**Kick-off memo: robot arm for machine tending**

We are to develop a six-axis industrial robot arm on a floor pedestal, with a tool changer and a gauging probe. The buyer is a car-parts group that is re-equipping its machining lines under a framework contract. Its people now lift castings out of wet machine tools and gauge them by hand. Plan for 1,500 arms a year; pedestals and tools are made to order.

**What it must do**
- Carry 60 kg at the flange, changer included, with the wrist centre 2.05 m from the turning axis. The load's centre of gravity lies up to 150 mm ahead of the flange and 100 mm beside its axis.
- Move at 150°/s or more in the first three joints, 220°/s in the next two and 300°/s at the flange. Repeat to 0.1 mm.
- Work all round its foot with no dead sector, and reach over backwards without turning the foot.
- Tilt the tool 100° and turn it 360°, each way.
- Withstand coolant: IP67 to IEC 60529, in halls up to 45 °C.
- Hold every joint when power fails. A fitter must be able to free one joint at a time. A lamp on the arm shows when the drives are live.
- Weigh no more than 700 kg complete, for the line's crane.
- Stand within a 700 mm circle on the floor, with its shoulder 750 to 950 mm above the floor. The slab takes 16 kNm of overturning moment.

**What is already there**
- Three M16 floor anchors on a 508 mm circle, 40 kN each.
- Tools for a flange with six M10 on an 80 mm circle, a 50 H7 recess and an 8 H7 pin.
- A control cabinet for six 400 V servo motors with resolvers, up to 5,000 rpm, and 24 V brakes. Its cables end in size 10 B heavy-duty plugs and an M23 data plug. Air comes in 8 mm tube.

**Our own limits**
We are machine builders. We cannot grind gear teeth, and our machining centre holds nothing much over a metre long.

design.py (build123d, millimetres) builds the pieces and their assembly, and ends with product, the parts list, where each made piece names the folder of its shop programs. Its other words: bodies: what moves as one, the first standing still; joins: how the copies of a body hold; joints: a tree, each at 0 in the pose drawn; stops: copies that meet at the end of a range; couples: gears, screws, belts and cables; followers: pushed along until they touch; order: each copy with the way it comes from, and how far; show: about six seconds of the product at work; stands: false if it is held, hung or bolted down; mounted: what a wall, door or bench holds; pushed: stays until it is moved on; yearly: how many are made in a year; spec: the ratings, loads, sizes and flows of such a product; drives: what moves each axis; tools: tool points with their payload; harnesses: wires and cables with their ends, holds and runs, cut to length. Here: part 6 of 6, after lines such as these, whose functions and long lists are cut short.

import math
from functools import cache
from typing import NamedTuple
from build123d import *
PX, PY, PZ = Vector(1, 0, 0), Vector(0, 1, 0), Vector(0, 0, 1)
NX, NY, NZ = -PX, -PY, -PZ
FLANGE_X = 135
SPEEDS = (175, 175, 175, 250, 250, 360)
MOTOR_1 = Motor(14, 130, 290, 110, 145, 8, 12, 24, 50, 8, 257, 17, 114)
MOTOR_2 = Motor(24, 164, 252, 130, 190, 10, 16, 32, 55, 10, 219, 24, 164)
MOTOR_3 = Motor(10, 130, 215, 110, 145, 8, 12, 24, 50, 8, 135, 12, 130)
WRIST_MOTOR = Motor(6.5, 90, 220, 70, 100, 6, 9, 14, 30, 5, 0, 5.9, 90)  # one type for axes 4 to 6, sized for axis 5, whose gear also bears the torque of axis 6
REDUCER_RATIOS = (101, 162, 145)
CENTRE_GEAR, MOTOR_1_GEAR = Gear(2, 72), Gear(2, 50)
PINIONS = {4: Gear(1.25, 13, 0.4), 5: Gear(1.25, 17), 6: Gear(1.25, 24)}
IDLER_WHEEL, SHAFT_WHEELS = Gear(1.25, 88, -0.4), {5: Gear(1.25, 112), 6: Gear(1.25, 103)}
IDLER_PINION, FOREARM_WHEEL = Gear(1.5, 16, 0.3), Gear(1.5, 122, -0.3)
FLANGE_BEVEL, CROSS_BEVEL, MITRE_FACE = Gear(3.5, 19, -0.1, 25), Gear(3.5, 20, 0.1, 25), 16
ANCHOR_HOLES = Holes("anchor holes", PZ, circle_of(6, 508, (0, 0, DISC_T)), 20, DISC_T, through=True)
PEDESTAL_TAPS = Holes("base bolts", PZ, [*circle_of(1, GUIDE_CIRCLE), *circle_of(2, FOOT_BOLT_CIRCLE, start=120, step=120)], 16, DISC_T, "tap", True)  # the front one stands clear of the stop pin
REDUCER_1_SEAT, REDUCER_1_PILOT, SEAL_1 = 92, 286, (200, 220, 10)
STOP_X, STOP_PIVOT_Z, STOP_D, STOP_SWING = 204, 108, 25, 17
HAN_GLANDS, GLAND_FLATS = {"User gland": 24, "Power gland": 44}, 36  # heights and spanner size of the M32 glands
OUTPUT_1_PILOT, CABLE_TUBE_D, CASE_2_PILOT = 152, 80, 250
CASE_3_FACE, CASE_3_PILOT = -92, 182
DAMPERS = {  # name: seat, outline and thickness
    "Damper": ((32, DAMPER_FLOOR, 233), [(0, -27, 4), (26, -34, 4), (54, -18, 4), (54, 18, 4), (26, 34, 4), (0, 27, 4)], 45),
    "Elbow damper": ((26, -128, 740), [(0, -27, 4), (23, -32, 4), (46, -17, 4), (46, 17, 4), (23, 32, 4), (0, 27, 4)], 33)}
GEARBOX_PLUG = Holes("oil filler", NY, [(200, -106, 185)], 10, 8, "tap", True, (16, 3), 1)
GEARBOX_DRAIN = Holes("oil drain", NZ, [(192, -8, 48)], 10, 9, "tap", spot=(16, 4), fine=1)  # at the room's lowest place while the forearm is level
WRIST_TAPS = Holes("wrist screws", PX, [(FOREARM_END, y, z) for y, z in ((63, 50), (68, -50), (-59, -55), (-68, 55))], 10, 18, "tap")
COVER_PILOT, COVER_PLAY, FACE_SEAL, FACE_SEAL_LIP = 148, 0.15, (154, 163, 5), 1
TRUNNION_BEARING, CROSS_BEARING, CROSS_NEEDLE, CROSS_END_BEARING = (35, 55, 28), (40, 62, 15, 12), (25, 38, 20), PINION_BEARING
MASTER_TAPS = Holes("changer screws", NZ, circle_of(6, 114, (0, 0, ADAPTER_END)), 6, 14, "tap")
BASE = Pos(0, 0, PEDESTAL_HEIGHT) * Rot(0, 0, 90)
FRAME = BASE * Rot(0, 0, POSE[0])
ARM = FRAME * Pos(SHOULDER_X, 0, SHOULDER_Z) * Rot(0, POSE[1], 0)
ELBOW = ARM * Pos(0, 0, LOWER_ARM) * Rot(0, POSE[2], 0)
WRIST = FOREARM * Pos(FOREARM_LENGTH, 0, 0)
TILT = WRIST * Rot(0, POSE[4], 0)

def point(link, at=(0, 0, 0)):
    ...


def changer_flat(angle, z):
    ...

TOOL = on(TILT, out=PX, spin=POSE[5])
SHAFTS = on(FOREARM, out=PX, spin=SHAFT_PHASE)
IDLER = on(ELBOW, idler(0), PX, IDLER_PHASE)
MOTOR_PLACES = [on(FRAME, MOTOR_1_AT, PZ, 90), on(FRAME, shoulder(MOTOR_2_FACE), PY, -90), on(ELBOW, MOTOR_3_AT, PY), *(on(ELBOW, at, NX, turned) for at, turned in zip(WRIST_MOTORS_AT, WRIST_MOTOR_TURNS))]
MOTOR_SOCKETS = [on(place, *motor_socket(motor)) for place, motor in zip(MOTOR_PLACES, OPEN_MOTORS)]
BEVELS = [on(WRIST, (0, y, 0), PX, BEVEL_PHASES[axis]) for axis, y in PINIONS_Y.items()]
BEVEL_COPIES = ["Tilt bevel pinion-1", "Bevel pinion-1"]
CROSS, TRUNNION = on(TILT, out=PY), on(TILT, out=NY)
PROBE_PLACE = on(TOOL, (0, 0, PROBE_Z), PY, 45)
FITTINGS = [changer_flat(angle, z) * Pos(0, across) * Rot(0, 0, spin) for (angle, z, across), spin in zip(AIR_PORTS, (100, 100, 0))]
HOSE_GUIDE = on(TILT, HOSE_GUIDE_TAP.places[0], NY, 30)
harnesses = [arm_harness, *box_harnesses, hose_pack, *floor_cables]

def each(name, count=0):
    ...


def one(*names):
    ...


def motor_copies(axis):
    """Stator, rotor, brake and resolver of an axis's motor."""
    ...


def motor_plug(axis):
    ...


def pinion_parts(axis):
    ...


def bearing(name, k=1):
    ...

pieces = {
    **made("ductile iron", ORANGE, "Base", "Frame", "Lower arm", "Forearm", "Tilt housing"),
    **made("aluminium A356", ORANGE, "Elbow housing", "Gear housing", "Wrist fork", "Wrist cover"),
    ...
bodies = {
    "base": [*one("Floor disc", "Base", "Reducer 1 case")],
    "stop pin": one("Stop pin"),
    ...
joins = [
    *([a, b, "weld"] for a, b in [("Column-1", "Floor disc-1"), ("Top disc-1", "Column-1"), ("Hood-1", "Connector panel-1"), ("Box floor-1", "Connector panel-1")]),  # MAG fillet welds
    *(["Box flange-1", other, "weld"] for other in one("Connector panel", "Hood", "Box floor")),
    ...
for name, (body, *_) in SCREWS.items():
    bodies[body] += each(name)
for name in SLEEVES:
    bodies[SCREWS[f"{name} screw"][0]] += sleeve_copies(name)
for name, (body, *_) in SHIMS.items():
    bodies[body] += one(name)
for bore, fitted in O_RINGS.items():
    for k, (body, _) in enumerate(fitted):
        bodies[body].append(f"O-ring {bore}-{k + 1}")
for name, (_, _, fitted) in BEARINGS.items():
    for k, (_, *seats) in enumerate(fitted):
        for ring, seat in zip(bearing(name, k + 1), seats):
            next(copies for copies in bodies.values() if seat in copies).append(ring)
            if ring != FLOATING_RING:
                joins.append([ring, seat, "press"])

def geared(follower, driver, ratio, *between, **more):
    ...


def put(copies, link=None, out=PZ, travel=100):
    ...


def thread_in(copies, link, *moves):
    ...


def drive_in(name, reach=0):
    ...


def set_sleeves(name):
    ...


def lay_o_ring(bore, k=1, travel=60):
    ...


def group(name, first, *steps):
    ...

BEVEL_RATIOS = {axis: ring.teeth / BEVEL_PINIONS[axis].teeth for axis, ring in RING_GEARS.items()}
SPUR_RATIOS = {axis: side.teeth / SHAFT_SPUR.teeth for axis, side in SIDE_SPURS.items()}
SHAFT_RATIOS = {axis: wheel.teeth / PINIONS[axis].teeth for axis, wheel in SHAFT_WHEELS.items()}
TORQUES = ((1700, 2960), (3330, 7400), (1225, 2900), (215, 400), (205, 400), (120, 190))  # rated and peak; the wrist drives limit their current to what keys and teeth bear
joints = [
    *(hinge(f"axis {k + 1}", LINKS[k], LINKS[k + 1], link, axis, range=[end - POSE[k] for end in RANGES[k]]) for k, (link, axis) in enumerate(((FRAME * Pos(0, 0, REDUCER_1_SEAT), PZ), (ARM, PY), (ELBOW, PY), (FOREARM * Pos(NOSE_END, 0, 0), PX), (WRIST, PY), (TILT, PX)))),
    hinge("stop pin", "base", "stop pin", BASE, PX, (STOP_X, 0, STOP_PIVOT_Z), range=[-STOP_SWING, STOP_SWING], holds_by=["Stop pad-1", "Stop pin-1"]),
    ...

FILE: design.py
couples = [
    geared("centre gear", "axis 1", REDUCER_RATIOS[0], "Reducer 1 centre gear-1", "Reducer 1 output-1", unit=True),
    geared("rotor 1", "centre gear", -CENTRE_GEAR.teeth / MOTOR_1_GEAR.teeth, "Motor 1 gear-1", "Reducer 1 centre gear-1"),
    geared("rotor 2", "axis 2", REDUCER_RATIOS[1], "Reducer 2 input-1", "Reducer 2 output-1", unit=True),
    geared("rotor 3", "axis 3", REDUCER_RATIOS[2], "Reducer 3 input-1", "Reducer 3 case-1", unit=True),
    geared("idler", "axis 4", -FOREARM_WHEEL.teeth / IDLER_PINION.teeth, "Idler shaft-1", "Forearm wheel-1"),
    geared("rotor 4", "idler", -IDLER_WHEEL.teeth / PINIONS[4].teeth, "Pinion 4-1", "Idler wheel-1"),
    geared("bevel pinion 5", "axis 5", BEVEL_RATIOS[5], "Tilt bevel pinion-1", "Ring gear 5-1"),
    geared("cross shaft", "axis 6", FLANGE_BEVEL.teeth / CROSS_BEVEL.teeth, "Cross bevel gear-1", "Flange bevel gear-1"),
    geared("bevel pinion 6", "cross shaft", -BEVEL_RATIOS[6], "Bevel pinion-1", "Ring gear 6-1"),
    *(geared(f"shaft {axis}", f"bevel pinion {axis}", -SPUR_RATIOS[axis], f"Shaft gear {axis}-1", f"Side gear {axis}-1") for axis in (5, 6)),
    *(geared(f"rotor {axis}", f"shaft {axis}", -SHAFT_RATIOS[axis], f"Pinion {axis}-1", f"Wheel {axis}-1") for axis in (5, 6)),
    *(geared(f"rotor {axis} share of axis 4", "axis 4", -SHAFT_RATIOS[axis], f"Pinion {axis}-1", f"Wheel {axis}-1") for axis in (5, 6)),
    geared("bevel pinion 6 share of axis 5", "axis 5", -BEVEL_RATIOS[6], "Bevel pinion-1", "Ring gear 6-1"),
    geared("shaft 6 share of axis 5", "bevel pinion 6 share of axis 5", -SPUR_RATIOS[6], "Shaft gear 6-1", "Side gear 6-1"),
    geared("rotor 6 share of axis 5", "shaft 6 share of axis 5", -SHAFT_RATIOS[6], "Pinion 6-1", "Wheel 6-1"),
]

# Flange sealant goes on both faces of the motor plate, and under the wrist, the bearing cap, the tool flange and the inlet plate.
# The five gearboxes are filled with oil last. Axes 1 and 2 and the gear housing have drains; reducer 3 and the wrist are turned, by axes 3 and 4, until their plug is lowest.
order = [
    put("Floor disc-1"), put("Column-1", BASE), put(each("Gusset", 3), BASE, PZ, 350), put("Top disc-1", BASE),
    *(thread_in(f"{name}-{k + 1}", Pos(), PZ * 90, at * 0.5) for name in ("Washer", "Floor anchor") for k, at in enumerate(ANCHOR_HOLES.places[1::2])), put(each("Guide sleeve", 2), BASE, PZ, 40),
    put("Tie mount-3", BASE, NY), drive_in("Pedestal tie screw"),
    group("frame unit", "Frame-1", put("Cable tube-1", FRAME, NZ), put("Tube O-ring-1", FRAME, NZ), lay_o_ring(OUTPUT_1_PILOT, 1, 130), put("Small oil plug-4", FRAME, NZ), put("Tie mount-5", FRAME), drive_in("Tub tie screw", 40)),
    group("connector box", "Connector panel-1", put("Box floor-1", BASE, PX, 120), put("Hood-1", BASE), put("Box flange-1", BASE, PX, 120),
          put(each("Clinch nut", 10), BASE, PX, 200), put(each("Standoff", 8), BASE, NX, 30), put("Earth stud-1", BASE, NZ), put("Earth washer-3", BASE, PZ, 30), put("Earth nut-1", BASE, PZ, 30),
          put(each("Base socket", 2), BASE, NX), drive_in("Socket screw"), put(["Data socket-1", "Air coupler-1"], BASE, NX), put(["Data socket nut-1", "Coupler nut-1"], BASE, PX),
          put("Battery-1", BASE, PX), put("Battery strap-1", BASE, PZ, 30), drive_in("Strap screw"),
          *(thread_in(board, BASE, PX * 30, Vector(0, side * 20, -20), PX * 100) for board, side in (("Measuring board-1", 1), ("Brake board-1", -1))), drive_in("Board screw"), drive_in("Panel screw"),
          put("Guard gasket-1", BASE, NX), set_sleeves("Guard"), put("Button guard-1", BASE, NX), drive_in("Guard screw")),
    group("motor 1", motor_copies(1), put("Motor 1 gear-1", FRAME, NZ)),
    *(group(f"motor {axis}", motor_copies(axis), put(f"Reducer {axis} input-1", MOTOR_PLACES[axis - 1], NZ), drive_in(f"Input {axis} screw")) for axis in (2, 3)),
    group("lower arm unit", "Lower arm-1", *(step for name in DAMPERS for step in (put(each(name, 2), ARM, PY), set_sleeves(name), drive_in(f"{name} screw"))),
          put("Calibration cap-2", ARM, PX), set_sleeves("Arm cap"), drive_in("Arm cap screw"), put(each("Tie mount", 2), ARM, NY), drive_in("Tie mount screw")),
    group("elbow unit", "Elbow housing-1", lay_o_ring(CASE_3_PILOT), put(one("Reducer 3 case", "Reducer 3 output"), ELBOW, NY, 150), drive_in("Case 3 screw"),
          lay_o_ring(MOTOR_3.pilot, 2, 220), thread_in("@motor 3", ELBOW, PY * 110, PZ * 30, PY * 180), drive_in("Motor 3 screw", 180), put(each("Blanking plug", 2), ELBOW, PY), put("Small oil plug-3", ELBOW, PX)),
    group("idler unit", "Idler shaft-1", put("Pinion key-3", IDLER, PX, 20), put("Idler wheel-1", IDLER, NZ), put("Idler front bearing inner ring-1", IDLER)),
    group("motor plate unit", "Motor plate-1", put(bearing("Idler rear bearing"), ELBOW, PX), put(bearing("Inner shaft bearing"), ELBOW, PX)),
    *(group(f"motor {axis}", motor_copies(axis), *(put(copy, ELBOW, PX) for copy in one(*pinion_parts(axis))), drive_in(f"Pinion {axis} screw")) for axis in PINIONS),
    group("outer shaft unit", "Outer shaft-1", put("Inner shaft seal-1", SHAFTS, NZ), put("Inner shaft seal-2", SHAFTS), put(bearing("Outer shaft bearing"), SHAFTS, NZ), put("Low key-1", SHAFTS, PX, 20)),
    group("inner shaft unit", "Inner shaft-1", put("Small key-1", SHAFTS, PX, 20), put("Wheel 6-1", SHAFTS, NZ)),
    group("upper arm", "Gear housing-1", put("Idler front bearing outer ring-1", ELBOW, NX, 120), put("Needle cup-1", ELBOW, NX), put(bearing("Forearm bearing", 2), ELBOW, PX), put("Forearm seal-1", ELBOW, PX), put("Forearm-1", ELBOW, PX), put(bearing("Forearm bearing"), ELBOW, NX, 130),
          put("Outer shaft seal-1", ELBOW, NX, 130), put("Outer shaft seal-2", ELBOW, PX),
          put("@outer shaft unit", ELBOW, NX, 650), put("Forearm shim-1", ELBOW, NX), put("Forearm wheel-1", ELBOW, NX), drive_in("Forearm wheel screw", 60), put("@idler unit", ELBOW, NX, 120), put("Wheel 5-1", ELBOW, NX),
          put(bearing("Outer shaft bearing", 2), ELBOW, PX), put("Low key-2", SHAFTS, PX, 20), put("Shaft gear 5-1", ELBOW, PX),
          put("@inner shaft unit", ELBOW, NX, 700), put("Small key-2", SHAFTS, PX, 20), put("Shaft gear 6-1", ELBOW, PX), put(bearing("Inner shaft bearing", 2), ELBOW, PX), put(one("Gearbox dowel", "Gearbox diamond pin"), ELBOW, NX), put("@motor plate unit", ELBOW, NX),
          *(lay_o_ring(WRIST_MOTOR.pilot, k) for k in (1, 2, 3)), *(put(f"@motor {axis}", ELBOW, NX) for axis in (4, 5, 6)), drive_in("Wrist motor screw", WRIST_MOTOR.length), put("Small oil plug-1", ELBOW, GEARBOX_PLUG.out),
          put("Small oil plug-5", ELBOW, GEARBOX_DRAIN.out)),
    group("flange unit", "Flange shaft-1", put("Tail bearing inner ring-1", TOOL, NZ), put("Flange gear shim-1", TOOL, NZ), put(bearing("Flange bearing"), TOOL)),
    group("pinned flange", "Tool flange-1", put("Flange diamond pin-1", TOOL)),
    group("tilt unit", "Tilt housing-1", put(bearing("Cross needle bearing"), TILT, PY), put("Tail bearing outer ring-1", TOOL), put("Circlip-2", TOOL), put("Flange bevel gear-1", TILT, NY), put("@flange unit", TOOL),
          *(thread_in(copy, TILT, NX * 12, NY * 80) for copy in one("Flange gear washer", "Flange gear nut")), drive_in("Flange gear screw"),
          put("Bearing cap-1", TOOL), drive_in("Bearing cap screw"), put("Flange seal-1", TOOL), put("@pinned flange", TOOL), drive_in("Flange screw")),
    group("ring gear unit", "Ring gear hub-1", put("Ring gear 6-1", CROSS, NZ), drive_in("Ring gear screw")),
    group("cross shaft unit", "Cross shaft-1", put("Cross bevel gear-1", CROSS, NZ), put("Cross gear shim-1", CROSS, NZ), put("Cross end bearing inner ring-1", CROSS, NZ)),
    group("trunnion unit", "Tilt trunnion-1", put("Cross end bearing outer ring-1", CROSS)),
    *(group(f"bevel unit {k}", BEVEL_COPIES[k - 1], put(bearing("Pinion bearing", 2 * k), WRIST, NX, 120), put(f"Pinion spacer-{k}", WRIST, NX), put(f"Outer spacer-{k}", WRIST, NX),
            put(bearing("Pinion bearing", 2 * k - 1), WRIST, NX), put(f"Pinion key-{k}", BEVELS[k - 1], PX, 20)) for k in (1, 2)),
    group("wrist", "Wrist fork-1", thread_in("@ring gear unit", WRIST, NY * 56, PX * 180), put(bearing("Cross bearing"), WRIST, PY), thread_in("Tilt seal-1", WRIST, NY * 20, PX * 180),
          thread_in("Tilt seal-2", WRIST, PY * 20, PX * 180), put("@tilt unit", WRIST, PX, 180), put("@cross shaft unit", WRIST, NY, 200), put("Cross shaft washer-1", CROSS), drive_in("Cross shaft screw"),
          put("Gear shim-1", WRIST, NY), put("Ring gear 5-1", WRIST, NY), put("@trunnion unit", WRIST, NY), drive_in("Tilt gear screw", 30),
          lay_o_ring(COVER_PILOT), put(one("Cover dowel", "Cover diamond pin"), WRIST, NY), put("Wrist cover-1", WRIST, NY), drive_in("Wrist cover screw"),
          put(bearing("Trunnion bearing"), WRIST, NY), put("Trunnion end plate-1", WRIST, NY), drive_in("Trunnion screw"),
          put("Trunnion shim-1", WRIST, NY), lay_o_ring(TRUNNION_BEARING[1]), put("Trunnion cap-1", WRIST, NY), drive_in("Trunnion cap screw"),
          put("Cross bearing shim-1", WRIST, PY), put("Circlip-1", WRIST, PY), put("Wrist cap-1", WRIST, PY), put("Small oil plug-2", WRIST, NY), put("Gauge hole plug-1", WRIST, PY),
          put("@bevel unit 1", WRIST, NX, 170), put("@bevel unit 2", WRIST, NX, 170), put("Bearing retainer-1", WRIST, NX), drive_in("Retainer screw", 60),
          put(one("Side gear 5", "Side gear 6"), WRIST, NX), put(each("End washer", 2), WRIST, NX), drive_in("Side gear 5 screw"), drive_in("Side gear 6 screw")),
    *(group(f"motor plug {k}", motor_plug(k)[0], put(motor_plug(k)[1:], socket, PZ, 40)) for k, socket in enumerate(MOTOR_SOCKETS, 1)),
    group("inlet", "Inlet plate-1", put(one("User power socket", "User signal socket", "Lamp gland"), ELBOW, PX)),
    group("lamp", "Lamp bracket-1", put(one("Lamp body", "Lamp bezel", "Lamp lens"), ELBOW), put("Lamp gland-2", ELBOW, NZ)),
    group("couplers", "Harness bracket-1", put("Air coupler-2", ELBOW, PY), put("Coupler nut-2", ELBOW, NY), put("Air plug-1", ELBOW, PY)),
    # The robot is built and wired on a stand that leaves its underside open, and only then lifted onto the pedestal.
    group("robot", "Base-1", put("Base seal-1", BASE), put("Seal ring-1", BASE), drive_in("Seal ring screw"),
          lay_o_ring(REDUCER_1_PILOT, 1, 130), put(one("Reducer 1 case", "Reducer 1 output", "Reducer 1 centre gear"), BASE, NZ, 220), drive_in("Case 1 screw", 60), put("Drain pipe-1", BASE, NY),
          put("Earth bar-1", BASE, NX), put(each("Earth washer", 2), BASE, NX), drive_in("Earth screw", 80),
          put("Stop pad-1", BASE), put("Stop pin-1", BASE), drive_in("Stop pin screw"), put("Hole cap-1", BASE), put("Calibration cap-1", BASE), set_sleeves("Base cap"), drive_in("Base cap screw"),
          put("@frame unit", FRAME, PZ, 160), drive_in("Output 1 screw", 130), put("Outrigger-1", FRAME, NY), drive_in("Outrigger screw"), put(one("Oil plug", "Breather", "Pull cap"), FRAME, PY),
          lay_o_ring(MOTOR_1.pilot), put("@motor 1", FRAME, PZ, 120), drive_in("Motor 1 screw"),
          lay_o_ring(CASE_2_PILOT), put(one("Reducer 2 case", "Reducer 2 output"), FRAME, NY, 200), drive_in("Case 2 screw"),
          put("@lower arm unit", ARM, NY), drive_in("Output 2 screw", 80), lay_o_ring(MOTOR_2.pilot), put("@motor 2", FRAME, PY, 140), drive_in("Motor 2 screw"),
          put("@elbow unit", ELBOW, PY), drive_in("Output 3 screw", 80), put("Tie bar-1", ARM, NY), drive_in("Tie bar screw"),
          put("@upper arm", ELBOW, PX, WRIST_MOTOR.length + 40), drive_in("Gear housing screw", 60), put(one("Dowel", "Wrist diamond pin"), WRIST, PX), put("@wrist", WRIST, PX),
          *(thread_in(copy, WRIST, PX * 36, PY * math.copysign(60, place[1])) for copy, place in zip(each("Wrist screw"), WRIST_TAPS.places)),
          put("@inlet", ELBOW, PX), drive_in("Inlet plate screw"), put("@lamp", ELBOW, PX), drive_in("Lamp bracket screw"),
          *(put(f"@motor plug {k}", socket, PZ, 40) for k, socket in enumerate(MOTOR_SOCKETS, 1)), *(put(each("Motor plug screw")[4 * k:4 * k + 4], socket, PZ, 40) for k, socket in enumerate(MOTOR_SOCKETS)),
          put("@couplers", ELBOW, NZ), drive_in("Harness bracket screw"), put("Harness grommet-1", ELBOW, PX, 40), put("Grommet clamp-1", ELBOW, PX, 40), drive_in("Grommet clamp screw"), put("Base grommet-1", BASE, NX),
          put("Harness clamp-1", ARM, NY, 40), drive_in("Harness clamp screw"),
          # The box is wired while it stands 150 mm off the base on its service loops, and only then screwed on.
          put("Box gasket-1", BASE, NX), set_sleeves("Box"), put("@connector box", BASE, NX), drive_in("Box screw"),
          put("Glide liner-1", BASE, NZ), put("Bottom plate-1", BASE, NZ), drive_in("Bottom plate screw"),
          put("Cover gasket-1", ELBOW, PY), put("Elbow cover-1", ELBOW, PY), set_sleeves("Cover"), drive_in("Cover screw", 40)),
    put("@robot", BASE), *(thread_in(copy, BASE, PZ * 70, at * 0.5) for k, at in enumerate(PEDESTAL_TAPS.places) for copy in (f"Washer-{k + 4}", f"Base bolt-{k + 1}")),
    put("Hose plate-1", WRIST, PY), drive_in("Hose plate screw"), put("Hose post-1", WRIST, PY), put("Post tie mount-1", WRIST, PY), drive_in("Hose post screw"),
    put("Tie mount-4", WRIST), drive_in("Wrist tie screw"),
    put("Adapter plate-1", TOOL), drive_in("Adapter screw"), put([*one("Changer robot half", "Changer tool half"), *each("Signal module", 2)], TOOL),
    *(thread_in(copy, TOOL, NZ * 28, Vector(at.X, at.Y) * 1.5) for copy, at in zip(each("Changer screw"), MASTER_TAPS.places)),
    put("Air fitting-1", FITTINGS[0]), put("Air elbow-1", FITTINGS[1]), put("Tool air outlet-1", FITTINGS[2]),
    put("Hose guide-1", HOSE_GUIDE), put("Tie mount-6", HOSE_GUIDE), drive_in("Guide tie screw"),
    put("Tool plug-1", changer_flat(-30, 0)), put("Tool spacer-1", TOOL), put("Tool plate-1", TOOL), set_sleeves("Tool plate"), drive_in("Tool plate screw"),
    group("probe", "Probe holder-1", put(one("Probe", "Probe plug"), PROBE_PLACE, NZ), put("Probe collar-1", PROBE_PLACE), drive_in("Collar screw"), put("Probe foot-1", PROBE_PLACE, NZ), drive_in("Foot screw")),
    put("@probe", TOOL), drive_in("Holder screw"),
    *(put([f"Base plug-{k + 1}", f"{gland}-1"], BASE, NX) for k, gland in enumerate(HAN_GLANDS)), put("Data plug-1", BASE, NX),
]


def move(seconds, *angles):
    return {"move": {f"axis {k + 1}": angle for k, angle in enumerate(angles)}, "seconds": seconds}


product = {
    "name": "Six-axis industrial robot arm, 60 kg at 2.05 m, on a pedestal",
    "yearly": 1500,  # of the arm; pedestal and tool are made to order
    "pieces": pieces,
    "bodies": bodies,
    "joins": joins,
    "joints": joints,
    "couples": couples,
    "followers": [{"joint": "stop pin", "between": ["Stop pin-1", "Frame-1"], "pushed": True}],
    "stops": [{"joint": "stop pin", "at": side * STOP_SWING, "between": ["Stop pin-1", "Base-1"]} for side in (1, -1)],
    # Motor 6 turns with axis 4 as well as with axis 5
    "drives": [{"joint": f"axis {k + 1}", "by": motor_copies(k + 1)[:2], "rated": rated, "peak": peak, "speed": SPEEDS[k], "brake": True, **({"with": f"axis {k}"} if k > 3 else {})} for k, (rated, peak) in enumerate(TORQUES)],
    "tools": [{"on": "Tool flange-1", "at": point(TOOL, (0, 0, FLANGE_X)), "payload_kg": 60}],
    "harnesses": harnesses,
    "order": order,
    "show": [move(1.6, -95, 45, -12, 0, -30, 0), move(0.8, -95, 58, -10, 0, -44, 0), move(1.3, -45, 40, -20, 90, 70, -90), move(1.3, 30, 30, -35, -40, -60, 120), move(1.3, 0, 0, 0, 0, 0, 0)],
    "stands": False,
    "mounted": ["Floor disc-1", *each("Floor anchor", 3)],
    "spec": {"grams": 445000 + 125000 + 5000, "ip": 67},
}
